Hand-over note after the visit to a car-body plant

The plant runs its own spot-welding and handling lines on three shifts, and its own fitters repair the machines. It wants a floor-standing six-axis jointed-arm robot that also guides the tool's hoses and cables. With similar plants we expect to sell 800 a year.

What they need:
- Payload 180 kg, its centre 240 mm ahead of the tool face and 270 mm off the last axis. Reach 2,500 mm from the first axis to the wrist centre.
- Work all round the robot, with some overlap behind it.
- At least 100 degrees/s on the three large axes and 150 on the wrist. Repeatability 0.1 mm.
- No more than 1,250 kg complete, the limit of their hoist.
- It stands on their 900 x 900 mm floor plates. From the first axis, these have eight M24 threads at (±372, ±268) and (±268, ±372), and 20 mm pin holes at (322, 322) and (-322, -322). Connections may overhang at the rear.
- Tools bolt to the ISO 9409-1-125 pattern: six M10, a 10 mm dowel and an 80 mm centring bore.
- A supply bundle 40 mm thick runs to the tool. At least 350 mm of slack must be taken up, not left hanging.
- 400 V three-phase, from our usual separate cabinet. Weld spatter, dust and leaking cooling water: IP65.
- Two fitters must change any one motor on the line within two hours, leaving the other drives in place. The old programs must then run without re-teaching.

Price: they compare us at about 45,000 euros for the arm, so it should cost us no more than 30,000 to build.

Our works has machining centres, lathes, grinding, gear cutting, sheet metal, welding, painting and assembly. Foundries, forges, moulders, and drive, hydraulic and electronics suppliers are all within a day's drive.

The designer's answer:

**What 180 kg at full stretch asks**

1. **Load cases.** The payload weighs 180 x 9.81 = 1,766 N. With 215 mm from wrist centre to tool face, its centre lies 455 mm ahead of the wrist centre and 270 mm off the axis, or 529 mm away. With the wrist bent so that all 529 mm count, the payload alone then asks:
   - A2 (shoulder): 1,766 x 2.68 m = 4,730 Nm
   - A3 (elbow): 1,766 x 1.53 m = 2,700 Nm
   - A4 and A5: 1,766 x 0.529 m = 934 Nm
   - A6: 1,766 x 0.27 m = 477 Nm

2. **Proportions.** The shoulder stands 350 mm out and 675 mm up, the link arm is 1,154 mm long and the forearm 1,000 mm. The link arm stops 85 degrees forward of upright, so the reach is 350 + 1,154 x cos 5° + 1,000.8 = 2,500 mm. A round 1,150 mm would fall 4 mm short.

**Holding the link arm up**

3. **Counterbalance.** With the links' own weight, I estimate 8,700 Nm at A2. The reducer that suits A3 is rated at 4,900 Nm, so an unaided shoulder needs a drive 1.8 times as large. A hydraulic cylinder with two nitrogen accumulators carries the difference. Bore 50 and rod 32 leave 1,159 mm²; at 232 bar that pulls 27 kN. With the link arm fully forward the lever is 212 mm, which gives 5.7 kNm. At the worst angle I estimate that 4,500 Nm remain for the drive.

   A steel spring loses on length. For 20 to 27 kN over a 260 mm stroke its rate is 27 N/mm, so it must already be deflected by 740 mm at the start. The two pivots are only 609 mm apart with the link arm upright.

   At 250 bar, the barrel's 64 mm spigot sees 25 x (32² + 25²) / (32² - 25²) = 103 MPa, against a yield of 355 MPa for S355. The fatigue of its welds between 175 and 232 bar is still to be worked out.

**Six axes from two sizes of motor**

4. **Drives.** The cost aim decides this: two motor sizes serve six axes, A2 and A3 take one type of cycloidal reducer, and A4 and A5 another.
   - A1: 25 Nm x 257 = 6,400 Nm; reducer 4,900 Nm; 5,260 rpm at 123 degrees/s
   - A2: 25 x 261 = 6,500 Nm; reducer 4,900 Nm; 5,000 rpm at 115 degrees/s
   - A3: 25 x 262 = 6,550 Nm; reducer 4,900 Nm; 5,240 rpm at 120 degrees/s
   - A4: 9 x 223.8 = 2,010 Nm; reducer 1,200 Nm; 6,680 rpm at 179 degrees/s
   - A5: 9 x 213.8 = 1,920 Nm; reducer 1,200 Nm; 6,130 rpm at 172 degrees/s
   - A6: 9 x 138 = 1,240 Nm; reducer 700 Nm; 5,030 rpm at 219 degrees/s

   The motors allow 5,500 and 7,000 rpm. The A4 and A5 outputs each hold by twelve M10 screws: 12 x 38 kN x 0.15 x 0.05 m = 3,400 Nm, against a 3,000 Nm peak. A5 runs in its reducer's bearings on one leg of the fork and in a 6813 on the other.

5. **Wrist motors behind the elbow.** Three motors of 10 kg at the wrist, 1.29 m further out than behind the elbow, would add 30 x 9.81 x 1.29 m = 380 Nm at A2, nearly all of the 400 Nm that are spare. So they stand behind the elbow and drive three concentric shafts through the forearm. Spur and bevel gears come before the reducers, which divide their play: 0.24 mm at the A4 gear's 68 mm radius, divided by 91, is 0.02 mm at the load. A6 fares worst: (0.24/60.75 + 2 x 0.24/27) / 63 x 270 = 0.09 mm from its spur gears alone, before two bevel pairs and the splines. The price is that turning A4 also moves A5 and A6, which the controller must correct.

**More than one turn, with cables**

6. **Cables through A1.** An outside loop round the 480 mm skirt would have to pay out 1.55 m over 370 degrees. A hollow reducer with a tube of 70 mm bore lets the harness twist in the middle instead. From there it loops over A2, climbs inside the link arm and loops again at A3.

7. **A stop beyond 360 degrees.** A fixed stop can't allow ±185 degrees. A 40 mm pin on a shoe slides ±24 degrees in the base's rear tower, so the column's buffer meets it at about 186 degrees either way.

**Motors that come off alone**

8. **Stepped wrist gears.** The gears have 91, 86 and 81 teeth, smallest next to the motors. The A4 pinion's centre is 96 mm out; its tip radius and that of the A5 gear sum to 95.25 mm, so it draws out past with 0.75 mm to spare. Three equal gears would foul by 3 mm. Every motor is held by four screws and brings its pinion with it.

9. **Finding zero again.** On A1 to A5 a sprung gauge pin finds the bottom of a 120 degree vee in the next link. A6 has two notches that a blade must bridge.

**Iron, aluminium and patterns**

10. **Castings.** Base, column, link arm, neck and head are sand-cast ductile iron. If patterns and core boxes cost 40,000 euros a set, that is 50 euros a casting in the first year. Weldments would save that, but need many cut and fitted plates for the same curved hollow shapes.

    The forearm is aluminium. The 400 Nm spare at A2 is only 27 kg at 1.5 m, and in iron the front 500 mm of tube alone would add 18 kg.

11. **Water and spatter.** Lip seals close the turning gaps and O-rings the reducers' fixed joints. The A1 motor's well drains through two 20 mm holes, and the oil filler and tube seal stand on collars 20 mm above its floor.

12. **Tool supply.** A return box on the forearm holds a slider with 400 mm of stroke and two springs, which keep a conduit of 48 mm bore taut to the flange.

**Making**
- Sand cast, then milled: the large links, motor plate, wrist housing and wrist covers.
- Turned, hobbed, case-hardened: pinions and spur gears in 16MnCr5.
- Turned and ground: shafts, pins and piston rod.
- Cut, bent, welded: connection box. Cut flat: dress plate.
- Moulded: two ABS joint covers.
- Bought: motors, reducers, bevel pairs, bearings, seals, accumulators, rod end, buffers, connectors and the dress pack set.

**Assembly and service**
1. Fit cable tube, trailing stop and connection box to the base.
2. Bolt the A1 reducer and stop ring under the column, lower it on, and bolt from below.
3. Add the link arm with its A2 reducer, then the A2 motor.
4. Build the forearm on a bench with its shafts and motors; bolt it to the link arm.
5. Add wrist housing, neck and head; shim the bevel gears.
6. Pin in the counterbalance and check its pressure.
7. Lay the harness, fill the oil, set the zeros and fit the dress pack.

Each oil room has its own filler and drain. The accumulators need regular pressure checks.

**Check against the brief**

The model doesn't yet have three things called for below: an outside guide for the bundle, locks for A2 and A3, and a stand for the tool.
- Payload 180 kg: to be tested. A2 has the least margin, an estimated 4,500 of 4,900 Nm. The payload alone tilts the A1 bearing by 1,766 x 3.03 m = 5,350 Nm, and the supplier must confirm its rating for the whole arm.
- Reach 2,500 mm: met, with the link arm at its forward stop and nothing to spare.
- All round with overlap: met, 370 degrees.
- Speeds: met by ratio and motor speed; lowest 115 (of 100) and 172 (of 150) degrees/s.
- Repeatability 0.1 mm: not shown. A6's play can use it all up where the load reverses; its gears need less backlash before release, and then a test.
- Three shifts: not shown; the life of reducers, bearings and twisting harness must be worked out for the plant's cycle.
- Mass 1,250 kg: met without the missing guide and locks, 1,107 kg with an estimated dress pack. That leaves 143 kg for the guide and the locks.
- Floor plate: met, 830 x 830 mm over the feet, with bolt and pin holes at the plates' places; the connection box overhangs at the rear.
- Tool pattern: met for threads, dowel and bore. The rim is 150 mm, not the standard's 160, so clamps for the standard rim won't fit; the plant must be asked if it uses any.
- Bundle and slack: met from the forearm to the tool, 48 mm bore and 400 mm. Missed from the floor up to the return box: before release the bundle needs an outside guide past A1, A2 and A3, with room for the 1.55 m or more that A1 pays out, and light enough for the 400 Nm that A2 has to spare.
- 400 V: met by the motors' rating. IP65: to be tested.
- Motor change: missed until the arm can be held. Each motor comes off alone, but takes its brake with it. On every axis it also opens an oil room, which on all but A1 must be drained. The two hours are to be tested. A prop can't keep the arm from rising: without a tool, the counterbalance's 5,700 Nm beats the arm's own 8,700 - 4,730 = 3,970 Nm. Before release the robot needs locks that hold A2 and A3 both ways, at whatever angle a dead motor has left them, and a stand for the tool, with their strength worked out.
- Programs without re-teaching: to be tested. A6's notches are the least exact of the zero marks, and their error at the tool has to be worked out first.
- Build cost: not costed; suppliers' prices and our own works' hours must show the 30,000 euros before release. Shared motors and reducers, sand castings and moulded covers serve it.

One more weak spot: a full-speed run into the A1 stop, an estimated 5.7 kJ, crushes the buffer. Buffer and trailing stop must then be renewed. Whether the stop's pin and the tower hold is still to be calculated.

design.py (build123d, millimetres) builds the pieces and their assembly, and ends with product, the parts list, where each made piece names the folder of its shop programs. Its other words: bodies: what moves as one, the first standing still; joins: how the copies of a body hold; joints: a tree, each at 0 in the pose drawn; loops: pins that close a linkage; couples: gears, screws, belts and cables; followers: pushed along until they touch; springs: their two ends; cables: drawn only; order: each copy with the way it comes from, and how far; show: about six seconds of the product at work; stands: false if it is held, hung or bolted down; mounted: what a wall, door or bench holds; pushed: stays until it is moved on; yearly: how many are made in a year; spec: the ratings, loads, sizes and flows of such a product; drives: what moves each axis; tools: tool points with their payload. Part 1 of 6:

FILE: design.py
"""Six-axis heavy-payload robot, 180 kg at 2,500 mm, with counterbalance and dress pack."""
import math
from bisect import bisect
from collections import defaultdict, namedtuple
from functools import cache, partial
from itertools import accumulate, groupby

from build123d import *


# ---------------------------------------------------------------- axes
SHOULDER_X, SHOULDER_Z = 350, 675
LINK = 1154
FOREARM, FOREARM_DROP = 1000, 41
HAND = 215
RANGES = {"A1": (-185, 185), "A2": (-50, 85), "A3": (-210, 65), "A4": (-350, 350), "A5": (-125, 125), "A6": (-350, 350)}
SPEEDS = {"A1": 123, "A2": 115, "A3": 120, "A4": 179, "A5": 172, "A6": 219}
PAYLOAD = 180

# ---------------------------------------------------------------- shop sizes
DRAFT = 2
STOCK = 4  # on cast faces that are machined
RIDGE, RIDGE_DRAFT = 5.5, 1.1  # stock at the parting, and draft, of such a face that crosses it
LEAD_IN = 0.8
EDGE = 0.5  # chamfer on turned corners
BROKEN, BRUSHED = 0.4, 0.3  # cut edges that a hand meets: of castings that are too large to tumble, and of such sheet
PITCH = {3: 0.5, 4: 0.7, 5: 0.8, 6: 1, 8: 1.25, 10: 1.5, 12: 1.75, 16: 2, 18: 1.5, 20: 2.5}
CLEARANCE = {3: 3.4, 4: 4.5, 5: 5.5, 6: 6.6, 8: 9, 10: 11, 12: 13.5, 16: 17.5, 20: 22, 24: 26}
HEAD = {3: 5.5, 4: 7, 5: 8.5, 6: 10, 8: 13, 10: 16, 12: 18, 16: 24, 20: 30}  # ISO 4762
HEX_KEY = {3: 2.5, 4: 3, 5: 4, 6: 5, 8: 6, 10: 8, 12: 10, 16: 14, 20: 17}
COUNTERBORE = {4: 8, 5: 10, 6: 11, 8: 15, 10: 18, 12: 20, 16: 26, 20: 33}
PRESSURE_ANGLE = 20
GAUGE_REACH, LONG_GAUGE_REACH, GAUGE_GAP = 30, 62, 2  # a zero gauge from its seat to its pin's tip, and that over the next link
NOTCH_ANGLE, NOTCH_DEPTH = 120, 2  # a vee, blunter than the pin's point, which rides down one flank and up the other
BUFFER, BUFFER_R, BUFFER_STUD, STOP_MARGIN = (50, 30), 206, (10, 12), 1  # of A2 and A3: diameter, length; a cam meets it so many degrees past the end of the range

# ---------------------------------------------------------------- base frame (origin: on the floor under A1)
FOOT_HEIGHT, RIM_UNDERSIDE = 26, 12
FOOT_CORNERS = [(415, 200, 20), (415, 292, 45), (292, 415, 45), (200, 415, 20), (150, 330, 20), (330, 150, 20)]  # 830 x 830 over the four feet
ANCHORS = [(372, 268), (268, 372)]  # M24 floor bolts, in each foot
LOCATING_PINS = [(322, 322), (-322, -322)]
DECK_CLAMPS, FOOT_CLAMPS = [(130, 130), (180, 50), (50, 180)], [(392, 222)]  # they hold the casting on the mill
BASE_CONE = [(FOOT_HEIGHT, 378, 472), (205, 268, 405), (230, 205, 222)]  # height, half length, half width
BASE_SIDE = 408
BASE_WALL = 12
FORK_POCKET = (238, 372, 104, 182)  # y from, to; z from, to
NOTCH_HALF, NOTCH_FLOOR = 122, 82
HUB_D, HUB_TOP, DECK_TOP, DECK_UNDERSIDE = 436, 250, 240, 210
TOWER_BACK, TOWER_HALF, TOWER_TOP, TOWER_GAP_D = -400, 176, 340, 500
STOP_GROOVE = (632, 244, 313)  # diameter, z from, to
TRAIL_R, TRAIL_SWING, TRAIL_D, TRAIL_SHOE, TRAIL_FLOOR, TRAIL_PLAY = 288, 24, 40, (44, 12, 7), 226, 0.3  # trailing stop of A1; shoe: width, height, half angle
A1_DRAIN_ANGLE, A1_DRAIN_R, A1_SUMP = 10, 56, (130, 6)  # between two carrier screws; the sump is a recess in the carrier
TOWER_PLATE, TOWER_PLATE_T, TOWER_BEND_R, TOWER_LUG = (-398, -250, 166), 8, 15, (-398, -340, 52)  # x from, to, half width; lug: x from, to, height
TOWER_PLATE_SCREWS = [(-372, 140), (-372, -140), (-290, 146), (-290, -146)]
CABLE_PORT_Z, CABLE_PORT_D = 118, 100
CABLE_TUBE_D, CABLE_TUBE_BORE, CABLE_TUBE_TOP = 80, 70, 462

# ---------------------------------------------------------------- connection box
BOX_BOTTOM, BOX_TOP, BOX_HALF, BOX_DEPTHS, BOX_T, BOX_BEND_R = 36, 340, 170, (170, 40), 2, 2
FRAME_T, FRAME_WIDTH, WELD_GAP = 4, 24, 0.2  # the frame round the box's mouth, and the gap at its corners
BOX_SCREWS = [(y, z) for y in (-126, 126) for z in (75, 296)]
BOX_GASKET, BOX_SPACER_D, INLET_GASKET, BONDED_SEAL_T = 2, 10, 1, 1  # as fitted
BONDED_SEALS = {4: (4.5, 7), 5: (5.7, 9), 8: (8.7, 13)}  # under a screw's head: bore, rim
BOARD, BOARD_T, BOARD_Z, BOARD_STANDOFF = (150, 80), 1.6, 226, 8
BOARD_HOLES = [(u, v) for u in (-70, 70) for v in (-35, 35)]
BOARD_SOCKETS, BOARD_DATA = [(-55 + 22 * k, -28) for k in range(6)], (-48, 32)  # one for each resolver, and one for the cabinet
PLATE_ENDS, PLATE_SCREW_GAPS = (-5, 328), 3  # up the slope; along each edge
POWER_INLETS, DATA_INLET, EARTH_STUD = {"Power inlet": (10, 55), "Wrist power inlet": (10, 112)}, (-95, 130), (110, 130)  # across, up the slope
POWER_CUTOUT, POWER_SCREWS = (112, 36), [(u, v) for u in (-65, 65) for v in (-16, 16)]  # Han 24 B

# ---------------------------------------------------------------- rotating column (origin: as the base)
SKIRT_D, COLUMN_FOOT, SKIRT_TOP = 480, 368, 404
COLUMN_ROWS = [(-490, 528, 668, -104, 36, 6), (-350, 408, 672, -106, 90, 6), (-240, 376, 678, -110, 150, 5.5), (-100, 374, 700, -132, 190, 5),
               (50, 374, 762, -138, 196, 4.5), (200, 384, 842, -132, 160, 4.5), (300, 420, 876, -124, 122, 4.5), (400, 474, 872, -110, 96, 4.5), (470, 535, 836, -100, 84, 4.5)]
COLUMN_WALL = 14
DRUM_D, DRUM_DEPTH, DRUM_WALL, DRUM_WEB, DRUM_FACE = 430, 108, 44, 20, 4
HUB_SWEEP_D = 470
HOLLOW_LIP = [(328, 1 - DRUM_FACE), (294, -106), (400, -106), (400, 1 - DRUM_FACE)]  # under the hub, the hollow's lip ends blunt
WELL, WELL_CORNER = (-244, 84, -98, 146), (-130, 104)  # x from, to; y from, to; where its far rear corner is cut off
WELL_FLOOR, A1_MOTOR_SEAT, NEAR_WALL_TOP = 430, 470, 595
WELL_DRAINS, WELL_DRAIN_D = (-200, 130), 20  # x; through the far wall, a little below the floor
COLLAR_TOP, COLLAR_D, FILLER_BOSS_D = 450, 120, 40  # the tube's seal and the oil filler stand clear of what runs over the floor
PIVOT_X, PIVOT_Z, PIVOT_BOSS_D, PIVOT_FACE, PIVOT_FAR = -475, 605, 132, -138, 40
A1_GAUGE_R, A1_GAUGE_ANGLE, A1_MASTERED_AT, GAUGE_LUG = 260, -110, -35, (-120, -8, 367, 409, -262)  # lug: x from, to; z from, to; y
A1_STOP, A1_STOP_Z, A1_BUFFER = (306, 38, 40), 258, (274, 40, 30)  # a ring with a lug: its reach, half width and height; buffer: x, diameter, length
A1_STOP_SWELL, A1_STOP_SINK = (42, 243, 256), 10  # the ring thickens toward the lug: from this angle, at this radius, to this one
A1_STOP_CLAMPS = [(111, 192)]  # they hold the ring on the mill
A2_CAM_ANGLE, A2_CAM_HALF, A2_CAM_END, A2_BUFFER_Y, A2_LUG_Y = -48, 28, -12, -35, (-62, 40)
A2_LUG = [(176, 54), (238, 54), (238, 70), (198, 138), (160, 150), (140, 130)]  # along the cam as it meets the buffer, and ahead of it
A2_LUG_BACK = 136  # the rear lug is tapped from behind, so its back is square to the drill
A2_REAR_LUG = [*A2_LUG[:3], (220, A2_LUG_BACK), (140, A2_LUG_BACK)]
A2_GAUGE_ANGLE = 30  # ahead of the cam at the front stop
TAIL_PAD = [(-392, -116, 502, 76), (-434, -112, 520, 30), (-384, -112, 462, 28)]  # a pad with two ears: x, y, z, diameter
PIVOT_PAD, PIVOT_PAD_HALF = [(-500, 650), (-446, 650), (-446, 684), (-500, 684)], 36  # a flat on top of the tail
COLUMN_EAR, COLUMN_EAR_HALF = [(160, 780, 6), (250, 840, 6), (204, 884, 20), (124, 884, 28), (124, 832, 20)], 16  # behind the drum; low enough for the cutter of the ledge
LEDGE, LEDGE_SCREWS, COLUMN_GRIP, BRACKET_T = (80, 118, 4, 104, 770), [(96, 24), (96, 84)], (12, 54), 4  # for the harness bracket

# ---------------------------------------------------------------- link arm (origin: on A2, y = 0)
LINK_PARTING, LINK_INNER, LINK_WALL = -240, -212, 12
LINK_HALF_WIDTHS = [(231, 176), (362, 152), (520, 134), (677, 126), (888, 130), (1019, 143)]  # height, half width
LINK_TOP_R = 160
LINK_TIERS = [(LINK_INNER, 22), (-222, 6), (LINK_PARTING, 0), (-292, 2), (-425, 40)]  # y, inset
LINK_BOW_R, LINK_BOW_Z, LINK_OUTER = 1950, 620, -420
EYE_X, EYE_Z, EAR_R, EAR_SPOT = -222, 13, 52, -300
EAR_FACE, EYE_PIN_D, EYE_SEAT_DEPTH = LINK_INNER + 4, 35, 82
LINK_HUB_D, LINK_HUB_OUTER = 360, -254
ELBOW_FACE, ELBOW_WALL, ELBOW_OPENING_D = -212, 30, 214
ARCH = [(-170, -60), (-150, 22), (-90, 70), (0, 88), (90, 62), (165, 5), (230, -60), (200, -230), (-140, -230)]
LINK_PADS = [(222, 1), (858, -1)]  # height of the straight edge; 1: the round side is down
LINK_PORTS, PORT_D = [(-40, 410), (-40, 840)], 76  # the harness enters and leaves
A3_CAM_HALF, A3_CAM_END = 25, -158
COVER_D, COVER_WALL, COVER_RIM, COVER_CROWN, COVER_SCREW_CIRCLE, SHOULDER_COVER_Z = 250, 3, 7, 4, 234, -44

# ---------------------------------------------------------------- arm (origin: on A4, under A3)
ARM_REAR, ARM_FRONT, ARM_TUBE_D, ARM_WALL = -174, 571, 242, 11
ARM_ROWS = [(-184, -166, 190, -118, 168, 4.5), (-100, -162, 196, -120, 156, 4), (0, -156, 202, -120, 138, 3.5), (130, -144, 184, -112, 130, 3),
            (250, -130, 148, -108, 124, 2.5), (390, -121, 124, -117, 121, 2.1), (490, -121, 121, -121, 121, 2), (585, -121, 121, -121, 121, 2)]
CHEEK_ROWS = [(60, -50, 150, -146, 40, 2.5), (200, -52, 128, -150, 40, 2.6), (290, -76, 120, -144, 40, 2.4), (370, -96, 110, -129, 40, 2.2), (450, -92, 96, -104, 40, 2)]
ELBOW_DRUM_D, A3_MOTOR_SEAT = 344, 146
A3_BUFFER_Y, RIDGE_Y, RIDGE_RADII, RIDGE_WAIST = -181, -206, (178, 246), (222, 150)  # waist: its radius from A3, and that of its hollow
RIDGE_HOLLOW = (164, 212)  # radii
CHEEK_LEDGE = (268, 332, 90, 114, -104)  # x from, to; z from, to; y
ARM_PADS, DRESS_HEIGHT, DRESS_TILT = [(-135, 66), (208, 76)], 224, 1.5  # x, diameter
MOTOR_PLATE_T, MOTOR_EAR_R = 16, 14  # the ear takes the lowest screw of the A5 motor
MOTOR_PLATE_SCREWS = [(-62, 164), (60, 162), (128, 108), (128, -96), (56, -136), (-48, -155), (-102, 0)]
ARM_GRIP = (70, -215, 62)  # where the harness is held: y, z, and behind the motor plate
GEAR_WIDTH, SHIM, THRUST_T, GEAR_ROOM = 16, 2, 1.5, 56
HOUSING_BORE, HOUSING_SCREW_CIRCLE, ARM_SPIGOT = 200, 224, 6
HOUSING_PILOT_DEPTH = 22

# ---------------------------------------------------------------- wrist (origin: the wrist centre)
HOUSING_FRONT, HOUSING_SEAM = -267, -302
A4_FACE, A4_FLANGE_D, A4_SPIGOT, A4_GAUGE_R = -265, 200, 10, 90
NECK_REAR, NECK_FLANGE_T, NECK_SCREW_CIRCLE, NECK_BOSS_D = -235, 23, 150, 126
NECK_NEAR, NECK_FAR, FORK_PLAY, TRUNNION_BEARING_Y, NECK_CAP = 56, 48, 3, 38, (40, 7, 49)  # cap of the hole for the press ram: diameter, height, x
A5_BUFFER, A5_BUFFER_X, A5_BUFFER_SEAT, A5_GAUGE_X = (40, 10), -157, 49, -127  # buffer: diameter, height
NECK_ROWS = [(-215, -62, 62, -62, 62, 2), (-185, -57, 57, -54, 54, 2.3), (-150, -53, 53, -46, 46, 2.8), (-80, -48, 48, -44, 44, 3), (-20, -48, 48, -44, 44, 3)]
FORK_OUTER, HEAD_DRUM_D, BARREL_D, BARREL_REAR = 118, 230, 184, 140
BARREL_CONE = (54, 112)  # it blends into the fork from this radius and x, and meets the A5 buffers flat
OVAL = [(-80, 0), (-66, -46), (-20, -76), (40, -78), (110, -68), (152, -48), (166, 0), (152, 48), (110, 68), (40, 78), (-20, 76), (-66, 46)]
OVAL_SCREWS = [(x, side * z) for x, z in ((-56, 32), (12, 63), (84, 56), (146, 30)) for side in (1, -1)]
WRIST_COVER_T, DRUM_SCREW_CIRCLE = 16, 213
CROSS_X, GEAR_FLOOR = 108, 88  # the second cross shaft, and the floor of the gear chamber
TRUNNION_SCREWS, CARTRIDGE_SCREWS = (81, 6, 30), (61, 4, 45)  # circle, count, first angle
FLANGE_D, FLANGE_T, FLANGE_RECESS, FLANGE_CIRCLE = 150, 20, (80, 8), 125  # threads, dowel hole and centring bore of ISO 9409-1-125-6-M10; the rim is 150 where the standard has 160

# ---------------------------------------------------------------- counterbalance (origin: the rear pivot, z along the cylinder)
BALANCE_Y, BALANCE_BAR = -186, 250  # the most, with the rod drawn out and the oil warm
BARREL_OD, PISTON_D, ROD_D = 66, 50, 32  # bore and rod
REAR_EYE_D, REAR_EYE_WIDTH, BARREL_AT, WELD_SOCKET = 124, 78, 50, (64, 12)
GUIDE_RING, GUIDE_GAP, BREATHER = (1.5, 10), 0.25, (44, -21)  # ring: thickness, width; piston and rod run on such rings, clear of the metal
MANIFOLD_AT, MANIFOLD_T, MANIFOLD_HUB_D, MANIFOLD_BAR = 346, 50, 92, (124, 26)  # bar: half length, half width
OIL_WAY_D, OIL_WAY_AT, ACCUMULATOR_OFFSET, ACCUMULATOR = 8, 20, 102, (124, 165)
GLAND_SCREWS, GAUGE_OFFSET, ROD_LENGTH, ROD_END_REACH, ROD_END_THREAD = (70, 6, 30), 66, 460, 70, (28, 1.5, 28)  # thread: size, pitch, length

# ---------------------------------------------------------------- dress pack (origin: on the arm's pads)
DRESS_PLATE, DRESS_PLATE_X = (760, 130, 8), 5
DRESS_SPARE_HOLES = {45: (-352, -330, 340, 362), 30: (-222, -184, -18, 6, 80, 142, 180)}  # for other arms and boxes; y: x
RETURN_BOX = (-420, 404, 72, 350)  # x from, to; half width of the long leg; y of the far edge
RETURN_HALF_HEIGHT, RETURN_PAD_HEIGHT, RETURN_WALL, RETURN_LUG_T, RETURN_PADS, RETURN_INLET = 70, 85, 4, 8, (40, 305), (90, 280)
RETURN_FIXINGS = [(x, y) for x in (-355, 305) for y in (-22, 22)]
RETURN_BUSH = (14, 9, 17)
SLIDER_X, SLIDER_STROKE, SPRING_POST_X, SPRING_Z = -44, 400, -392, 50
SPRING_D, SPRING_WIRE, SPRING_BOSS_D = 20, 2, 14  # 140 close coils, 314 long when free; a boss backs each pin up to the spring's eye
CONDUIT_D, CONDUIT_BORE, RIB_PITCH, RIB_HEIGHT, PROTECTOR = 58, 48, 12, 3.5, (88, 56)
PROTECTOR_PLACES = [(930, 0, 2068), (1072, 8, 2038), (1194, 24, 2044), (1306, 48, 2078)]
CLAMP_D, CLAMP_T, CLAMP_TURN, HOLDER_R, SLEEVE = 176, 15, -14, 320, (158, 26)  # sleeve: behind and before the holder

# ---------------------------------------------------------------- motors, reducers and gears
Motor = namedtuple("Motor", "name flange body length cap cap_length plugs pilot circle screw flange_t shaft key bearing kg")
MAIN_MOTOR = Motor("AC servo motor 180 flange, 25 Nm (60 peak), up to 5500 rpm, 400 V, with 24 V brake and resolver", 180, 170, 270, 118, 54, ("Main power plug", "Signal plug"),
                   114, 200, 12, 18, (32, 50), (10, 8, 32), (35, 72, 17), (7, 6.5, 2.3, 5.5, 3.5, 0.4))  # kg: housing, stator, winding, rotor, brake, resolver
WRIST_MOTOR = Motor("AC servo motor 126 flange, 9 Nm (20 peak), up to 7000 rpm, 400 V, with 24 V brake and resolver", 126, 122, 205, 84, 38, ("Wrist power plug", "Signal plug"),
                    95, 145, 8, 12, (24, 50), (8, 7, 32), (30, 62, 16), (3.5, 2, 1, 2.3, 1, 0.3))
SOCKET_LENGTH, SOCKET_GAP = 20, 17

Plug = namedtuple("Plug", "d pitch length lead poles kg")
PLUGS = {"Main power plug": Plug(40, 1.5, 70, 15, "8 poles, 70 A, 630 V", 0.35), "Wrist power plug": Plug(23, 1, 46, 11, "8 poles, 30 A, 630 V", 0.12), "Signal plug": Plug(23, 1, 46, 6, "12 poles", 0.12)}

Reducer = namedtuple("Reducer", "name flange_d flange body_d body carrier_d ring_d face disc length bore pins pin_circle pin_d throw cam_d journal_d gears case_screws carrier_screws kg")
A1_REDUCER = Reducer("hollow two-stage cycloidal reducer with centre gear, 4900 Nm", 480, (58, 128), 412, (28, 136), 330, 372, 58, 18, 126, 116, 40, 360, 12, 2.5, 56, 40, (2, 60, 66),
                     (12, 444, 24), (16, range(0, 360, 20), 280), (42, 40, 16, 2.5, 7))  # kg: case, carrier, hold flange, crankshaft, disc
MAIN_REDUCER = Reducer("two-stage cycloidal reducer, 4900 Nm", 340, (14, 50), 272, (8, 96), 216, 248, 36, 16, 100, 54, 58, 240, 7, 1.25, 48, 34, (1.25, 18, 81),
                       (10, 304, 20), (16, tuple(90 * k + a for k in range(4) for a in (-22, 0, 22)), 184), (16, 10, 7.5, 1.5, 3.5))
WRIST_REDUCER = Reducer("hollow cycloidal reducer on angular-contact bearings, 1200 Nm, 2700 Nm of tilt", 194, (22, 38), 160, (6, 76), 124, 148, 24, 14, 76, 46, 92, 142, 3, 0.45, 64, 54, None,
                        (8, 176, 12), (10, range(15, 360, 30), 100), (3.2, 2.3, 1.4, 0.5, 0.9))
FLANGE_REDUCER = Reducer("cycloidal reducer, 700 Nm", 184, (6, 24), 146, (3, 42), 112, 132, 17, 7, 50, 0, 64, 128, 3, 0.6, 44, 30, None,
                         (6, 168, 12), (8, range(15, 360, 30), 94), (2.5, 1.4, 1.2, 0.3, 0.5))
# At a friction of 0.15 the carriers' screws hold 3,400 N m (A4, A5) and 2,000 N m (A6); a pin clocks each of the three,
# and each case that carries a zero notch (A2, A3, A6).
# The O-rings that come with them, as (bore, cord): on the case, and on the carrier's face.
REDUCER_RINGS = {A1_REDUCER: ((418, 3), (140, 3)), MAIN_REDUCER: ((278, 3), (130, 3)), WRIST_REDUCER: ((156, 2.5), (113, 2)), FLANGE_REDUCER: ((151, 2), (105, 1.5))}
CRANK_GEAR, WRIST_PILOT, FLANGE_PILOT, PILOT_DEPTH, CLOCKING_PIN, DOWEL = (2, 12), 80, 60, 4, (6, 16), (8, 20)  # crank gear: gap behind the carrier, width
# A pin that only clocks a piece, which a pilot or a round dowel already centres, is a diamond pin: its two lands stand across the line to that centre.
DIAMOND_LAND, DIAMOND_PLAY, DIAMOND_FLANK = 0.2, 0.06, 30  # land: of the diameter; with this play, the holes' distances may differ by 0.15; flank: its angle to the lands' line
DIAMOND_PINS, DIAMOND_PRESS = {DOWEL: "Diamond pin", CLOCKING_PIN: "Small diamond pin"}, 0.02  # the shank is p6
A1_GEARS, SPUR_GEAR = (2, 20, 114), (2, 27)  # module, teeth
# The wrist gears get smaller toward the motors, so that each pinion clears the gears behind its own, and each motor comes off alone.
WRIST_PINION, WRIST_GEAR_TEETH, WRIST_MOTOR_ANGLES = (1.5, 37), {4: 91, 5: 86, 6: 81}, {4: 120, 5: 240, 6: 0}
BACKLASH, END_PLAY, PRESS, SEAT, SLIP = 0.12, 0.1, 0.04, 0.012, 0.04  # SEAT: a shaft under a bearing or a keyed hub (m5)
CLOSE, PILOT_PLAY = 0.02, 0.03  # of what centres a gear: a socket or small spigot (H6), and the pilots of reducers and main motors (H7)
SPIGOT_PLAY, TRUNNION_FLOAT = 0.15, 0.08  # of the arm's spigot and the bulkhead; the trunnion finds its place in its bearing before it is screwed down
SQUEEZE, RING_SQUEEZE = 0.13, 0.2  # of a lip seal's section, and of an O-ring's cord
Bevel = namedtuple("Bevel", "name module teeth width back hub_d bore key")
A5_BEVEL = Bevel("lapped pair of mitre gears, module 2.5, 26 teeth, case-hardened, bore ground to order", 2.5, 26, 11, 56, 40, 30, 5)
A6_BEVEL = Bevel("lapped pair of mitre gears, module 2, 20 teeth, case-hardened, bore and back ground to order", 2, 20, 8, 32, 28, 12, 4)
A5_WHEEL = A5_BEVEL._replace(back=A5_BEVEL.back - SHIM)  # shims behind each bevel wheel set its backlash
KEY_DEPTH = {4: (2.5, 1.8), 5: (3, 2.3), 8: (4, 3.3), 10: (5, 3.3)}  # DIN 6885: in the shaft, in the hub
SMALL_KEY, BEVEL_KEY = (5, 5, 12), (4, 4, 12)
LOW_KEY, LOW_KEY_DEPTH = (5, 3, 12), (1.9, 1.2)  # DIN 6885-3, for hollow shafts; it only secures a hub whose press fit holds three times the peak torque
Spline = namedtuple("Spline", "module teeth length")
SPLINES, SPLINE_PLAY, HOB_RUN_OUT, CHIP_ROOM = {4: Spline(1, 43, 30), 5: Spline(1, 28, 24), 6: Spline(0.6, 21, 18)}, 0.04, 13, 5  # of the three wrist shafts; they engage one after another
BEARINGS = {"3001": (12, 28, 12), "6002": (15, 32, 9), "6302": (15, 42, 13), "6005": (25, 47, 12), "6006": (30, 55, 13), "6908": (40, 62, 12), "6909": (45, 68, 12), "6813": (65, 85, 10),
            "22208": (40, 80, 23), "HK1512": (15, 21, 12), "HK3012": (30, 37, 12)}
TUBE_SEAL, PINION_SEAL, ARM_SEAL, TRUNNION_SEAL, PIVOT_SEAL = (CABLE_TUBE_D, 100, 10), (28, 40, 7), (48, 62, 8), (65, 85, 8), (48, 72, 8)
SHAFT_SEALS = {5: (30, 37, 4), 6: (15, 21, 3)}  # between the concentric shafts
SHIMS, THRUST_WASHERS = {4: (45, 55), 5: (30, 42), 6: (15, 21)}, {5: (30, 42), 6: (15, 28)}
THRUST_BEARING, THRUST_NEEDLE, THRUST_RACE = (15, 28), 2, 1  # DIN 5405, AXK and AS 1528; the needles run between the washer and the back of the neck's A6 bevel pinion
ROD_SEAL, PISTON_SEAL, WIPER, SEAL_GROOVE, CUP_WALL = (32, 42, 7), (40, 50, 7), (32, 40, 5), 8, 1
CARRIER_THREAD = 28

# ================================================================ modelling helpers
X, Y, Z = Vector(1, 0, 0), Vector(0, 1, 0), Vector(0, 0, 1)
SLOPE = math.tan(math.radians(DRAFT))


def polar(r, angle):
    return r * math.cos(math.radians(angle)), r * math.sin(math.radians(angle))


def circle_of(d, count, first=0):
    return [polar(d / 2, first + 360 * k / count) for k in range(count)]


def face_at(x, y, z, out):
    """A work plane that looks along out; its first axis is X, or Y where it looks along X."""
    return Plane((x, y, z), x_dir=Y if abs(out.X) > 0.99 else X, z_dir=out)


def side_at(x, y, z):
    """A work plane that looks at the near side, with its second axis up."""
    return face_at(x, y, z, -Y)


def within(frame, plane):
    return Plane(frame * plane.location)


def flipped(plane):
    return Plane(plane.origin, plane.x_dir, -plane.z_dir)


def seen_from(plane, other, spots):
    """Spots of another, parallel plane, as they lie on this one."""
    return [tuple(plane.to_local_coords(other.from_local_coords(spot)))[:2] for spot in spots]


def on(plane, spots=((0, 0),), turn=0):
    return [plane.location * Pos(u, v) * Rot(0, 0, turn) for u, v in spots]


def spun(profile, plane=Plane.XY):
    """A body of revolution about the plane's normal from (radius, height) or (radius, height, corner radius)."""
    with BuildPart(mode=Mode.PRIVATE) as part:
        with BuildSketch(Plane.XZ) as sketch:
            Polygon(*[p[:2] for p in profile], align=None)
            for r, z, radius in (p for p in profile if len(p) == 3):
                fillet(sketch.vertices().sort_by_distance((r, z, 0))[0], radius)
        revolve(axis=Axis.Z)
    return plane.location * part.part.solid()


def tube(outer, inner, z0, z1, plane=Plane.XY):
    return spun([(inner / 2, z0), (outer / 2, z0), (outer / 2, z1), (inner / 2, z1)], plane)


def outline(corners, radius=0):
    """A flat face with rounded corners; a third number is that corner's own radius."""
    with BuildSketch(mode=Mode.PRIVATE) as sketch:
        Polygon(*[c[:2] for c in corners], align=None)
        for c in corners:
            if r := c[2] if len(c) == 3 else radius:
                fillet(sketch.vertices().sort_by_distance((*c[:2], 0))[0], r)
    face = sketch.sketch.face()
    return face if face.normal_at().Z > 0 else -face


def box_outline(u0, u1, v0, v1, radius=0):
    return outline([(u0, v0), (u1, v0), (u1, v1), (u0, v1)], radius)


def prism(face, z0, z1, plane=Plane.XY):
    return plane.location * Solid.extrude(Pos(0, 0, z0) * face, Z * (z1 - z0))


def drafted(u0, u1, v0, v1, radius, z0, z1, plane=Plane.XY, slope=SLOPE):
    """A rounded block that narrows from z0 to z1."""
    s = slope * abs(z1 - z0)
    ends = Pos(0, 0, z0) * box_outline(u0, u1, v0, v1, radius), Pos(0, 0, z1) * box_outline(u0 + s, u1 - s, v0 + s, v1 - s, radius)
    return plane.location * Solid.make_loft([end.outer_wire() for end in ends], ruled=True)


def boss(d, z0, z1, plane, edge=3):
    """A round boss that narrows from z0 to z1, where its edge is rounded."""
    return spun([(0, z0), (d / 2, z0), (d / 2 - SLOPE * abs(z1 - z0), z1, edge), (0, z1)], plane)


def roof(at, out, pull, reach=400):
    """All that lies beyond a cast face which runs along the pull and falls away by the draft on both sides of the parting."""
    plane = Plane(at, x_dir=out, z_dir=out.cross(pull))
    fall = reach * math.tan(math.radians(RIDGE_DRAFT))
    return prism(outline([(0, 0), (-fall, -reach), (reach, -reach), (reach, reach), (-fall, reach)]), -reach, reach, plane)


def smooth(points):
    return Wire([Edge.make_spline([Vector(*p) for p in points], periodic=True)])


def rim_through(points, spans=1):
    """A closed spline, in so many tangent spans."""
    if spans == 1:
        return Wire([Edge.make_spline(points, periodic=True, parameters=list(range(len(points) + 1)))])
    step, ways = len(points) // spans, [points[(k + 1) % len(points)] - points[k - 1] for k in range(len(points))]
    return Wire([Edge.make_spline((points * 2)[k:k + step + 1], [ways[k] / 2, ways[(k + step) % len(points)] / 2], parameters=list(range(step + 1)), scale=False) for k in range(0, len(points), step)])


def tiers(wire, levels, plane=Plane.XY, count=60, spans=1):
    """A loft through an anticlockwise outline, drawn in by so much at each (height, inset)."""
    spots = [(wire.position_at(k / count), Z.cross(wire.tangent_at(k / count))) for k in range(count)]
    return plane.location * Solid.make_loft([rim_through([p + inward * inset + Z * height for p, inward in spots], spans) for height, inset in levels], ruled=True)


def section(x, low, high, near, far, n):
    """The outline across X: low to high on the parting y = 0, out to near and far, with draft; n is 2 for an ellipse, 6 nearly square."""
    mid, half, edges = (low + high) / 2, (high - low) / 2, []
    turns = [k * math.pi / 400 for k in range(401)]
    for out in (near, far):
        lean = SLOPE * abs(out) * min(n - 2, 1)
        rise = [abs(math.sin(t)) ** (2 / n) if 0 < k < 400 else 0 for k, t in enumerate(turns)]
        fine = [Vector(x, out * r, mid + (half - lean * r) * math.copysign(abs(math.cos(t)) ** (2 / n), math.cos(t))) for t, r in zip(turns, rise)]
        run = [0, *accumulate((b - a).length for a, b in zip(fine, fine[1:]))]
        spots = [(bisect(run, s := run[-1] * k / 12) - 1, s) for k in range(1, 12)]
        points = [fine[0], *(fine[i] + (fine[i + 1] - fine[i]) * ((s - run[i]) / (run[i + 1] - run[i])) for i, s in spots), fine[-1]]
        ways = [Vector(0, way * out, -lean).normalized() * (run[-1] / 12) for way in (1, -1)]
        edges.append(Edge.make_spline(points, ways, parameters=list(range(13)), scale=False))
    return Wire(edges)


def sculpted(rows, wall=0, count=20):
    """A smooth body along X through rows (x, low, high, near, far, n); with a wall, the room inside it."""
    rows = [(x, low + wall, high - wall, near + wall, far - wall, n) for x, low, high, near, far, n in rows]
    rates = [[(v - u) / (b[0] - a[0]) for u, v in zip(a, b)] for a, b in zip(rows, rows[1:])]
    slopes = [rates[0], *([2 * p * q / (p + q) if p * q > 0 else 0 for p, q in zip(a, b)] for a, b in zip(rates, rates[1:])), rates[-1]]
    wires = []
    for i in range(count):
        x = rows[0][0] + (rows[-1][0] - rows[0][0]) * i / (count - 1)
        k = min(bisect([row[0] for row in rows], x) - 1, len(rows) - 2)
        h = rows[k + 1][0] - rows[k][0]
        t = (x - rows[k][0]) / h
        wires.append(section(*[(1 + 2 * t) * (1 - t) ** 2 * a + t * (1 - t) ** 2 * h * p + t * t * (3 - 2 * t) * b + t * t * (t - 1) * h * q
                               for a, b, p, q in zip(rows[k], rows[k + 1], slopes[k], slopes[k + 1])]))
    return Solid.make_loft(wires)


def cut(*tools):
    add(list(tools), mode=Mode.SUBTRACT)


# Milled features. Each lies on a work plane that looks at the spindle; depths go down from it.
Facing = namedtuple("Facing", "name at d over rough spigot", defaults=(STOCK + 4, 0, 0))  # a round face; rough: the hole in it; spigot: (diameter, height) left standing
Flat = namedtuple("Flat", "name at size over corner rough", defaults=(STOCK + 4, 32, 0))  # an oblong face (u0, u1, v0, v1), with the corners that its cutter leaves
Seat = namedtuple("Seat", "name at d depth rough top fit lead_in", defaults=(0, 0, True, LEAD_IN))  # a bore from top down to depth; rough: its size before
LeadIn = namedtuple("LeadIn", "name at d")  # of a bore that is cut from its other end
Slot = namedtuple("Slot", "name at ends width depth")
ArcSlot = namedtuple("ArcSlot", "name at r middle swing width depth")
Vee = namedtuple("Vee", "name at ends")  # a zero notch
Groove = namedtuple("Groove", "name at d top width bore")  # a circlip's groove
Shoulder = namedtuple("Shoulder", "name at d top width rim")  # the far face of a flange, cut from its rim in to d
Rim = namedtuple("Rim", "name at d", defaults=(0,))  # the outline of a milled face is broken; d: if it is round
Holes = namedtuple("Holes", "name at spots d depth kind sink over pitch", defaults=("drill", None, 0, None))  # kind: drill, jig drill, flat, ream, tap or tap through; sink: (diameter, depth); pitch: if fine


def tap_drill(d, pitch=None):
    return round(d - (pitch or PITCH[d]) + 0.01, 1)


def drill_depth(holes):
    return holes.depth + {"tap": 3 * PITCH.get(holes.d, 0), "ream": 2}.get(holes.kind, 0)


def cutters(f):
    """What a milled feature takes away."""
    if isinstance(f, Facing):
        if not f.spigot:
            return [tube(f.d, 0, 0, f.over, f.at)]
        r, h = f.spigot[0] / 2, f.spigot[1]
        return [spun([(r, 0), (f.d / 2, 0), (f.d / 2, f.over), (0, f.over), (0, h), (r - LEAD_IN, h), (r, h - LEAD_IN)], f.at)]
    if isinstance(f, Flat):
        return [prism(box_outline(*f.size, f.corner), 0, f.over, f.at)]
    if isinstance(f, Seat):
        r, c = f.d / 2, f.lead_in * f.fit
        mouth = [(r, -f.top - c), (r + c, -f.top)] if c else [(r, -f.top)]
        return [spun([(0, -f.depth), (r, -f.depth), *mouth, (0, -f.top)], f.at)]
    if isinstance(f, LeadIn):
        return [spun([(0, -LEAD_IN), (f.d / 2, -LEAD_IN), (f.d / 2 + LEAD_IN, 0), (0, 0)], f.at)]
    if isinstance(f, Slot):
        with BuildSketch(mode=Mode.PRIVATE) as slot:
            a, b = (Vector(*end) for end in f.ends)
            SlotCenterPoint((a + b) / 2, b, f.width)
        return [prism(slot.sketch.face(), -f.depth, 2, f.at)]
    if isinstance(f, ArcSlot):
        with BuildSketch(mode=Mode.PRIVATE) as slot:
            SlotArc(Edge.make_three_point_arc(*[polar(f.r, f.middle + k * f.swing) for k in (-1, 0, 1)]), f.width)
        return [prism(slot.sketch.face(), -f.depth, 1, f.at)]
    if isinstance(f, Vee):
        (a, b), half = (Vector(*end) for end in f.ends), NOTCH_DEPTH * math.tan(math.radians(NOTCH_ANGLE / 2))
        flanks = prism(outline([(0, -NOTCH_DEPTH), (half, 0), (half, 1), (-half, 1), (-half, 0)]), 0, (b - a).length, Plane(a, x_dir=Z.cross(b - a), z_dir=b - a))
        return [f.at.location * flanks.fuse(*[Pos(end) * spun([(0, -NOTCH_DEPTH), (half, 0), (half, 1), (0, 1)]) for end in (a, b)])]
    if isinstance(f, Groove):
        return [tube(f.d, 0, -f.top - f.width, -f.top, f.at)]
    if isinstance(f, Rim):
        return [spun([(f.d / 2 - BROKEN, 0), (f.d / 2 + 2, 0), (f.d / 2 + 2, -2 - BROKEN)], f.at)]
    if isinstance(f, Shoulder):
        return [tube(f.rim + 20, f.d, -f.top - f.width, -f.top, f.at)]
    r, deep = f.d / 2, drill_depth(f)
    core = tap_drill(f.d, f.pitch) / 2 if f.kind == "tap" else r - 0.15 if f.kind == "ream" else r
    point = 0 if f.kind == "flat" else core * math.tan(math.radians(31 if f.kind == "jig drill" else 20))
    profile = [(0, -deep - point), (core, -deep)] + [(core, -f.depth), (r, -f.depth)] * (core != r)
    profile += [(r, -f.sink[1]), (f.sink[0] / 2, -f.sink[1]), (f.sink[0] / 2, f.over)] if f.sink else [(r, f.over)]
    hole = spun(profile + [(0, f.over)])
    return [place * hole for place in on(f.at, f.spots)]


def rim_of(all_faces, plane):
    """The outline of the face that lies in the plane; of several, the nearest to its origin."""
    flat = [face for face in all_faces.filter_by(GeomType.PLANE) if face.normal_at().dot(plane.z_dir) > 0.9999 and abs(plane.to_local_coords(face.center()).Z) < 0.001]
    return min(flat, key=lambda face: face.distance_to(plane.origin)).outer_wire()


def machine(features):
    for follows_outline, run in groupby(features, lambda f: isinstance(f, Rim) and not f.d):
        if follows_outline:
            chamfer([edge for rim in run for edge in rim_of(faces(), rim.at).edges()], BROKEN)
        else:
            cut(*[tool for feature in run for tool in cutters(feature)])


def gauge_holes(name, at, spot, through, sink=None, over=0):
    """The thread of a zero gauge, and the way for its pin."""
    return [Holes(name, at, [spot], 8, 12, "tap", sink, over), Holes(f"{name}, way for the pin", at, [spot], tap_drill(8), through)]


def notch(name, at, *ends):
    """The axis is at its zero where the gauge's pin stands lowest."""
    return Vee(name, at, ends)


def flank(name, face, top, bottom, half):
    """A face that the side of an end mill cuts, from y = top down to y = bottom."""
    up, middle = Y * math.copysign(1, top - bottom), face.offset(11).origin
    return Slot(name, Plane((middle.X, top, middle.Z), x_dir=up.cross(face.z_dir), z_dir=up), [(-half, 0), (half, 0)], 22, abs(top - bottom))


def oil_way(name, at, length, d=18, pitch=None):
    """For a taper plug, which seals in its thread and needs no seat."""
    return [Holes(name, at, [(0, 0)], d, 14, "tap", None, 6, pitch), Holes(f"{name}, way for the oil", at, [(0, 0)], tap_drill(d, pitch), length, over=6)]


def clocking_hole(name, at, spot, pin=CLOCKING_PIN):
    return Holes(name, at, [spot], pin[0], pin[1] / 2 + 1, "ream")


# Turned pieces: (diameter, length) steps from z = 0, outside and inside; grooves outside and recesses inside are (diameter, from, width);
# square: the z of the corners that have no chamfer.
Round = namedtuple("Round", "outside inside grooves recesses square", defaults=((), (), (), ()))


def length_of(shape):
    return sum(length for _, length in shape.outside)


def contour(steps, way, square=()):
    """(radius, z) along the steps, with their free corners chamfered; way is 1 outside and -1 inside."""
    points, z = [], 0
    for k, (d, length) in enumerate(steps):
        ends = []
        for j, at in ((k - 1, z), (k + 1, z + length)):
            drop = way * (d - steps[j][0]) / 2 if 0 <= j < len(steps) else 2 * EDGE
            ends.append(EDGE if d and drop >= 2 * EDGE and at not in square else 0)
        points += [(d / 2 - way * ends[0], z)] * bool(ends[0]) + [(d / 2, z + ends[0]), (d / 2, z + length - ends[1])] + [(d / 2 - way * ends[1], z + length)] * bool(ends[1])
        z += length
    return points


def turned(shape):
    """Revolves the shape into the part that is being built."""
    inside = list(shape.inside)
    if (rest := length_of(shape) - sum(length for _, length in inside)) > 1e-6:
        inside.append((0, rest))
    add(spun(contour(shape.outside, 1, shape.square) + contour(inside, -1, shape.square)[::-1]))
    for d, z, width in shape.grooves:
        cut(tube(d + 20, d, z, z + width))
    for d, z, width in shape.recesses:
        cut(tube(d, 0, z, z + width))


def half_tooth(module, teeth, backlash, r):
    """Half the angle of an involute tooth at this radius."""
    pitch, angle = module * teeth / 2, math.radians(PRESSURE_ANGLE)
    lean = math.acos(min(pitch * math.cos(angle) / r, 1))
    return math.degrees((math.pi * module / 2 - backlash) / 2 / pitch + math.tan(angle) - angle - math.tan(lean) + lean)


def gear_outline(module, teeth, backlash=BACKLASH):
    """Involute teeth, the first on +x."""
    pitch, half = module * teeth / 2, partial(half_tooth, module, teeth, backlash)
    root, tip = pitch - 1.25 * module, pitch + module
    foot = max(pitch * math.cos(math.radians(PRESSURE_ANGLE)), root)
    radii = [foot, (foot + tip) / 2, tip]
    edges = []
    for k in range(teeth):
        a = 360 * k / teeth
        up, down = [polar(r, a - half(r)) for r in radii], [polar(r, a + half(r)) for r in radii[::-1]]
        edges += [Edge.make_three_point_arc(*up), Edge.make_line(up[-1], down[0]), Edge.make_three_point_arc(*down)]
        if root < foot:
            edges += [Edge.make_line(polar(root, a - half(foot)), up[0]), Edge.make_line(down[-1], polar(root, a + half(foot)))]
        edges.append(Edge.make_line(polar(root, a + half(foot)), polar(root, a + 360 / teeth - half(foot))))
    face = Face(Wire(edges))
    return face if face.normal_at().Z > 0 else -face


def hob(module, teeth, z0, z1, backlash=BACKLASH):
    cut(tube(module * (teeth + 4), 0, z0, z1) - prism(gear_outline(module, teeth, backlash), z0 - 1, z1 + 1))


def tip_d(module, teeth):
    return module * (teeth + 2)


def spline_steps(s):
    """The end of a splined shaft: the neck that the hob runs out in, and the blank."""
    return [(round(s.module * (s.teeth - 2.6), 1), HOB_RUN_OUT), (tip_d(*s[:2]), s.length)]


def socket_d(s):
    return round(s.module * (s.teeth - 2), 1)


def chip_room(s):
    return tip_d(*s[:2]) + 1, s.length, CHIP_ROOM


def socket_corners(s):
    """The section of a spline's broach."""
    flank = [(r, half_tooth(*s[:2], -SPLINE_PLAY, r)) for r in (s.module * (s.teeth / 2 + rise) for rise in (-1.1, -0.3, 0.45, 1.2))]
    return [polar(r, 360 * k / s.teeth + side * a) for k in range(s.teeth) for side in (-1, 1) for r, a in flank[::-side]]


def meshed(teeth, turn, other, toward):
    """The turn of a gear of other teeth that lies in the direction toward from this one."""
    return toward + 180 + 180 / other - (turn - toward) * teeth / other


def hub_bore(d):
    """A gear's bore, ground under size: with its shaft, it is tight by twice the tolerance of either."""
    return d - (0.03 if d >= 30 else SEAT)


def keyway_reach(bore, key, low=False):
    return bore / 2 + (LOW_KEY_DEPTH if low else KEY_DEPTH[key])[1]


def keyway(bore, key, z0, z1, low=False):
    cut(prism(box_outline(0, keyway_reach(bore, key, low), -key / 2, key / 2), z0, z1))


def keyseat(d, z, key):
    """The seat of a key on the +x side of a shaft."""
    width, _, length = key
    return Slot("keyseat", face_at(d / 2, 0, z, X), [(0, (width - length) / 2), (0, (length - width) / 2)], width, (LOW_KEY_DEPTH if key == LOW_KEY else KEY_DEPTH[width])[0])


def key_place(seat):
    return seat.at.offset(-seat.depth).location


# ================================================================ where the links and the drives lie
ELBOW_Z = SHOULDER_Z + LINK
WRIST_X, WRIST_Z = SHOULDER_X + FOREARM, ELBOW_Z - FOREARM_DROP
AT_LINK, AT_ARM, AT_WRIST = Pos(SHOULDER_X, 0, SHOULDER_Z), Pos(SHOULDER_X, 0, WRIST_Z), Pos(WRIST_X, 0, WRIST_Z)
BARREL_FRONT = HAND - FLANGE_T - FLANGE_REDUCER.flange[1]
LINK_HUB_FACE = -MAIN_REDUCER.flange[1]
ELBOW_DRUM_FACE = ELBOW_FACE + MAIN_REDUCER.flange[1]
A1_MOTOR_X = -A1_GEARS[0] * (A1_GEARS[1] + A1_GEARS[2]) / 2
WRIST_MOTOR_SPOTS = [polar(WRIST_PINION[0] * (WRIST_PINION[1] + WRIST_GEAR_TEETH[axis]) / 2, angle) for axis, angle in WRIST_MOTOR_ANGLES.items()]
REAR_X = SHOULDER_X + ARM_REAR


def along_arm(x, out=X):
    return face_at(x, 0, WRIST_Z, out)


# A reducer's plane is its output face and looks into it; a motor's is its flange and looks along its shaft.
REDUCERS = {1: (A1_REDUCER, Plane.XY.offset(DECK_TOP)), 2: (MAIN_REDUCER, side_at(SHOULDER_X, 0, SHOULDER_Z)), 3: (MAIN_REDUCER, face_at(SHOULDER_X, ELBOW_FACE, ELBOW_Z, Y)),
            4: (WRIST_REDUCER, along_arm(WRIST_X + A4_FACE, -X)), 5: (WRIST_REDUCER, face_at(WRIST_X, NECK_FAR, WRIST_Z, Y)), 6: (FLANGE_REDUCER, along_arm(WRIST_X + HAND - FLANGE_T, -X))}
MOTORS = {1: (MAIN_MOTOR, face_at(A1_MOTOR_X, 0, A1_MOTOR_SEAT, -Z)), 2: (MAIN_MOTOR, Plane((SHOULDER_X, DRUM_WALL, SHOULDER_Z), x_dir=-X, z_dir=-Y)),
          3: (MAIN_MOTOR, Plane((SHOULDER_X, A3_MOTOR_SEAT, ELBOW_Z), x_dir=-X, z_dir=-Y)),
          **{axis: (WRIST_MOTOR, face_at(REAR_X - MOTOR_PLATE_T, y, WRIST_Z + z, X)) for axis, (y, z) in zip((4, 5, 6), WRIST_MOTOR_SPOTS)}}
EYE = Vector(SHOULDER_X + EYE_X, BALANCE_Y, SHOULDER_Z + EYE_Z)
PIVOT = Vector(PIVOT_X, BALANCE_Y, PIVOT_Z)
BALANCE = Plane(PIVOT, x_dir=(EYE - PIVOT).cross(Y), z_dir=EYE - PIVOT)
BALANCE_LENGTH = (EYE - PIVOT).length
DRESS_PLANE = Plane(Pos(0, 0, DRESS_HEIGHT) * Rot(0, DRESS_TILT, 0))
DRESS_SCREWS = [(x, y) for x, _ in ARM_PADS for y in (-17, 17)]
DRESS = within(AT_ARM, DRESS_PLANE)
RETURN = DRESS.offset(DRESS_PLATE[2] + RETURN_PAD_HEIGHT)
OUTLET, INLET = within(RETURN.location, face_at(RETURN_BOX[1], 0, 0, X)), within(RETURN.location, face_at(*RETURN_INLET, 0, X))
CLAMP = Plane(along_arm(WRIST_X + HAND - CLAMP_T - 2).location * Rot(0, 0, CLAMP_TURN))
HOLDER = Plane(CLAMP.location * Pos(0, HOLDER_R, CLAMP_T / 2))
CONDUIT_ENDS = OUTLET.offset(50).origin, HOLDER.offset(-SLEEVE[0]).origin
CONDUIT_WAY = Wire([Edge.make_line(RETURN.from_local_coords((SLIDER_X, 0, 0)), CONDUIT_ENDS[0]), Edge.make_spline([CONDUIT_ENDS[0], *PROTECTOR_PLACES, CONDUIT_ENDS[1]], [OUTLET.z_dir, X]),
                    Edge.make_line(CONDUIT_ENDS[1], HOLDER.origin)])
PROTECTOR_RUNS = [CONDUIT_WAY.param_at_point(place) * CONDUIT_WAY.length for place in PROTECTOR_PLACES]
CONDUIT_SPLIT = PROTECTOR_RUNS[2] + PROTECTOR[1] / 2 + 3


def conduit_ring(run):
    share = min(run / CONDUIT_WAY.length, 1)
    way = CONDUIT_WAY.tangent_at(share)
    return Plane(CONDUIT_WAY.position_at(share), x_dir=Z.cross(way), z_dir=way)


def case_spots(r):
    _, circle, count = r.case_screws
    return circle_of(circle, count, 180 / count)


def case_dowel_spot(r):
    return r.case_screws[1] / 2, 0


def carrier_spots(r):
    _, angles, circle = r.carrier_screws
    return [polar(circle / 2, a) for a in angles]


def clocking_spot(r):
    return r.carrier_screws[2] / 2, 0


def motor_spots(m, centre=(0, 0)):
    return [(centre[0] + u, centre[1] + v) for u, v in circle_of(m.circle, 4, 45)]


def stop_frames(side, angles):
    """The side plane, turned to the cam as it meets each buffer, and the way that the cam then turns."""
    return [(Plane(side.location * Rot(0, 0, angle + way * STOP_MARGIN)), way) for angle, way in ((max(angles), 1), (min(angles), -1))]


def buffer_seats(stops, cam_half, y):
    return [within(frame.location, face_at(BUFFER_R, way * (cam_half + BUFFER[1]), -y, -Y * way)) for frame, way in stops]


def bow_at(z):
    """The y of the link arm's bowed outer face."""
    return LINK_OUTER + LINK_BOW_R - math.sqrt(LINK_BOW_R ** 2 - (z - LINK_BOW_Z) ** 2)


ELBOW_COVER_AT = Vector(0, bow_at(LINK + 5), LINK + 5)

ELBOW_COVER = Plane(ELBOW_COVER_AT, x_dir=X, z_dir=ELBOW_COVER_AT - (0, LINK_OUTER + LINK_BOW_R, LINK_BOW_Z)).offset(-COVER_RIM - COVER_CROWN)
SHOULDER_COVER = side_at(0, LINK_HUB_OUTER + STOCK, SHOULDER_COVER_Z)
COVER_SCREWS = circle_of(COVER_SCREW_CIRCLE, 4, 45)
MAIN_GAUGE_R = MAIN_REDUCER.flange_d / 2 + GAUGE_GAP + LONG_GAUGE_REACH  # the gauges of A2 and A3 feel notches in the rims of the reducers' cases
HOUSING_SCREWS = circle_of(HOUSING_SCREW_CIRCLE, 12, 15)
HOUSING_DOWEL = polar(HOUSING_SCREW_CIRCLE / 2, 90)
PLATE_DOWELS = [(0, 168), (100, -122)]
# Each oil room has a filler, which also lets the air out, and a drain; A4 and A5 share a room, and A4 turns a wrist room's drain to the bottom.
# A2 is filled up to its filler, the others by measure
COLUMN_PLUG, LINK_PLUGS, ELBOW_PLUG_Y, PLATE_PLUG, CHAMBER_DRAIN_X, HOUSING_PLUG_X = (20, 112), [(0, 42), (0, -106)], -108, (-55, 0), -135, -340

# ================================================================ base frame
def ellipse_at(z, a, b):
    return Wire([Edge.make_ellipse(b, a, Plane((0, 0, z), x_dir=Y, z_dir=Z))])


def base_cone(inset=0):
    (z0, a0, b0), (z1, a1, b1), (z2, a2, b2) = BASE_CONE
    rims = [(z0, a0 - 1.2 * inset, b0 - inset), (z1 - inset, a1 - inset / 2, b1 - inset / 2), (z2 - inset, a2, b2)]
    side = BASE_SIDE - inset
    return Solid.make_loft([ellipse_at(*rim) for rim in rims], ruled=True) & drafted(-500, 500, -side, side, 5, z0, z2 + 5, slope=0.1)


def base_rim(z, inset=0):
    """Under the cone, it narrows down to z."""
    (top, a, b), side = BASE_CONE[0], BASE_SIDE - inset
    a, b, s = a - 1.2 * inset, b - inset, SLOPE * (top - z)
    return Solid.make_loft([ellipse_at(z, a - s, b - s), ellipse_at(top, a, b)], ruled=True) & drafted(-500, 500, -side, side, 5, top, z)


def fork_pockets(wall=0, reach=345):
    y0, y1, z0, z1 = FORK_POCKET
    return [prism(box_outline(a - wall, b + wall, z0 - wall, z1 + 4 * wall, 8 + wall), -reach, reach, Plane.YZ) for a, b in ((y0, y1 + 3 * wall), (-y1 - 3 * wall, -y0))]


def stop_groove():
    d, z0, z1 = STOP_GROOVE
    return tube(d, TOWER_GAP_D - 16, z0, z1) & prism(box_outline(-400, -130, -210, 210), z0, z1)


@cache
def base_skin():
    with BuildPart() as part:
        add(base_cone())
        cut(drafted(150, 500, -NOTCH_HALF - 6, NOTCH_HALF + 6, 10, HUB_TOP, NOTCH_FLOOR))
        add(boss(HUB_D + 12, 70, HUB_TOP + STOCK, Plane.XY))
        tower = drafted(TOWER_BACK - 14, -160, -TOWER_HALF, TOWER_HALF, 12, FOOT_HEIGHT, TOWER_TOP + STOCK)
        add(tower - boss(TOWER_GAP_D + 10, TOWER_TOP + 20, BASE_CONE[1][0] + 10, Plane.XY))
        # the rim under the cone, and the four feet
        add(base_rim(RIM_UNDERSIDE))
        foot = Solid.extrude_taper(Pos(0, 0, FOOT_HEIGHT) * outline(FOOT_CORNERS), -Z * (FOOT_HEIGHT + STOCK), DRAFT)
        add([Rot(0, 0, 90 * k) * foot for k in range(4)])
    return part.part


def base_openings():
    return [base_rim(-40, BASE_WALL + 1), boss(CABLE_TUBE_D - STOCK, DECK_UNDERSIDE - 10, HUB_TOP + 40, Plane.XY)]


@cache
def base_room():
    """The hollow underside, which runs on into the tower"""
    wall = BASE_WALL
    with BuildPart() as part:
        add(base_cone(wall + 1))
        cut(*fork_pockets(wall, 500))
        cut(prism(box_outline(136, 500, -NOTCH_HALF - wall - 6, NOTCH_HALF + wall + 6, 20), NOTCH_FLOOR - wall, 300))
        cut(prism(box_outline(-500, 500, -FORK_POCKET[0], FORK_POCKET[0]), DECK_UNDERSIDE - STOCK - 6, 300))
        add(boss(HUB_D - 2 * wall + 4, 40, DECK_UNDERSIDE - STOCK, Plane.XY, 10))
        add(prism(box_outline(TOWER_BACK + 16, -150, -TOWER_HALF + 20, TOWER_HALF - 20, 15), FOOT_HEIGHT + wall, 196))
        add(prism(box_outline(TOWER_BACK + 16, -STOP_GROOVE[0] / 2 - wall, -TOWER_HALF + 24, TOWER_HALF - 24, 15), 170, TOWER_TOP - 20))
        add(base_openings())
    return part.part


def four_feet(spots):
    """The spots, mirrored into all four quarters."""
    return sorted({(su * u, sv * v) for u, v in spots for su in (1, -1) for sv in (1, -1)})


A1_DRAIN = within(Rot(0, 0, A1_DRAIN_ANGLE), face_at(HUB_D / 2, 0, (DECK_TOP + DECK_UNDERSIDE) / 2, X))


def base_cuts():
    floor, under = face_at(0, 0, 0, -Z), face_at(0, 0, DECK_UNDERSIDE, -Z)
    top, tower, back = Plane.XY.offset(HUB_TOP), Plane.XY.offset(TOWER_TOP), face_at(TOWER_BACK, 0, 0, -X)
    return [Holes("clamping holes in the deck", top, four_feet(DECK_CLAMPS), CLEARANCE[6], HUB_TOP - DECK_UNDERSIDE + 12, over=STOCK),
            *[Flat("foot", floor, (*sorted((su * 140, su * 430)), *sorted((sv * 140, sv * 430)))) for su in (1, -1) for sv in (1, -1)],
            Facing("underside of the deck", under, 316, rough=CABLE_TUBE_D - 2 * STOCK),
            Holes("locating pins", floor, [(u, -v) for u, v in LOCATING_PINS], 20, FOOT_HEIGHT + 4, "ream"),
            Holes("clamping holes in the feet", floor, four_feet(FOOT_CLAMPS), CLEARANCE[8], FOOT_HEIGHT + 2),
            Holes("floor bolts", floor, four_feet(ANCHORS), CLEARANCE[24], FOOT_HEIGHT + 2, "flat"),
            Facing("hub", top, HUB_D + 16, rough=CABLE_TUBE_D - 2 * STOCK),
            Seat("A1 reducer pilot", top, A1_REDUCER.carrier_d + PILOT_PLAY, HUB_TOP - DECK_TOP, CABLE_TUBE_D - 2 * STOCK),
            Seat("cable tube", top, CABLE_TUBE_D, HUB_TOP - DECK_UNDERSIDE + 1, CABLE_TUBE_D - 2 * STOCK, HUB_TOP - DECK_TOP),
            Holes("A1 carrier screws", Plane.XY.offset(DECK_TOP), carrier_spots(A1_REDUCER), CLEARANCE[16], DECK_TOP - DECK_UNDERSIDE + 2),
            Holes("A1 drain, from the sump", Plane.XY.offset(DECK_TOP), [polar(A1_DRAIN_R, A1_DRAIN_ANGLE)], 18, DECK_TOP - DECK_UNDERSIDE - 6, "flat"),
            Holes("seats of the floor bolts", Plane.XY.offset(FOOT_HEIGHT), four_feet(ANCHORS), 46, 2, "flat"),
            Flat("tower top", tower, (TOWER_BACK - 24, -150, -TOWER_HALF - 10, TOWER_HALF + 10)),
            ArcSlot("track of the shoe", tower, TRAIL_R, 180, TRAIL_SWING + TRAIL_SHOE[2], *TRAIL_SHOE[:2]),
            *[ArcSlot("track of the trailing stop", Plane.XY.offset(start), TRAIL_R, 180, TRAIL_SWING, TRAIL_D + TRAIL_PLAY, start - end)
              for start, end in ((TOWER_TOP - TRAIL_SHOE[1], STOP_GROOVE[2] - 1), (STOP_GROOVE[1] + 1, TRAIL_FLOOR))],
            Rim("edge of the hub", top), Rim("edge of the lip before the tower plate", face_at(-A1_GAUGE_R, 0, TOWER_TOP, Z)),
            notch("A1 zero", tower, *[polar(A1_GAUGE_R + k, A1_GAUGE_ANGLE + A1_MASTERED_AT) for k in (-3, 3)]),
            Holes("tower plate screws", tower, TOWER_PLATE_SCREWS, 6, 12, "tap"),
            Flat("tower back", back, (-TOWER_HALF - 12, TOWER_HALF + 12, -TOWER_TOP - 14, -FOOT_HEIGHT + 12), 16),
            Rim("edge of the tower back", back),
            Seat("cable port", face_at(TOWER_BACK, 0, CABLE_PORT_Z, -X), CABLE_PORT_D, 18, 0, 0, False),
            Holes("connection box screws", back, [(y, -z) for y, z in BOX_SCREWS], 8, 20, "tap through"),
            *oil_way("A1 drain", A1_DRAIN, HUB_D / 2 - A1_DRAIN_R - 2)]


def make_base_frame():
    with BuildPart() as part:
        add(base_skin())
        cut(base_room())
        cut(*fork_pockets(), stop_groove())
        machine(base_cuts())
    return part.part


# ================================================================ rotating column
SHOULDER_SIDE, PIVOT_SIDE = side_at(SHOULDER_X, 0, SHOULDER_Z), side_at(PIVOT_X, 0, PIVOT_Z)
A2_STOPS = stop_frames(SHOULDER_SIDE, [A2_CAM_ANGLE - end for end in RANGES["A2"]])
A2_BUFFERS = buffer_seats(A2_STOPS, A2_CAM_HALF, A2_BUFFER_Y)
A1_GAUGE = face_at(*polar(A1_GAUGE_R, A1_GAUGE_ANGLE), TOWER_TOP + GAUGE_GAP + LONG_GAUGE_REACH, Z)
A2_GAUGE = within(A2_STOPS[0][0].location * Rot(0, 0, A2_GAUGE_ANGLE), face_at(MAIN_GAUGE_R, 0, -A2_BUFFER_Y, X))
CUTTER_ROOM = within(A2_STOPS[1][0].location, face_at(BUFFER_R + BUFFER[0] / 2, 11 - A2_CAM_HALF - BUFFER[1], 0, Z))  # beside the rear buffer's seat
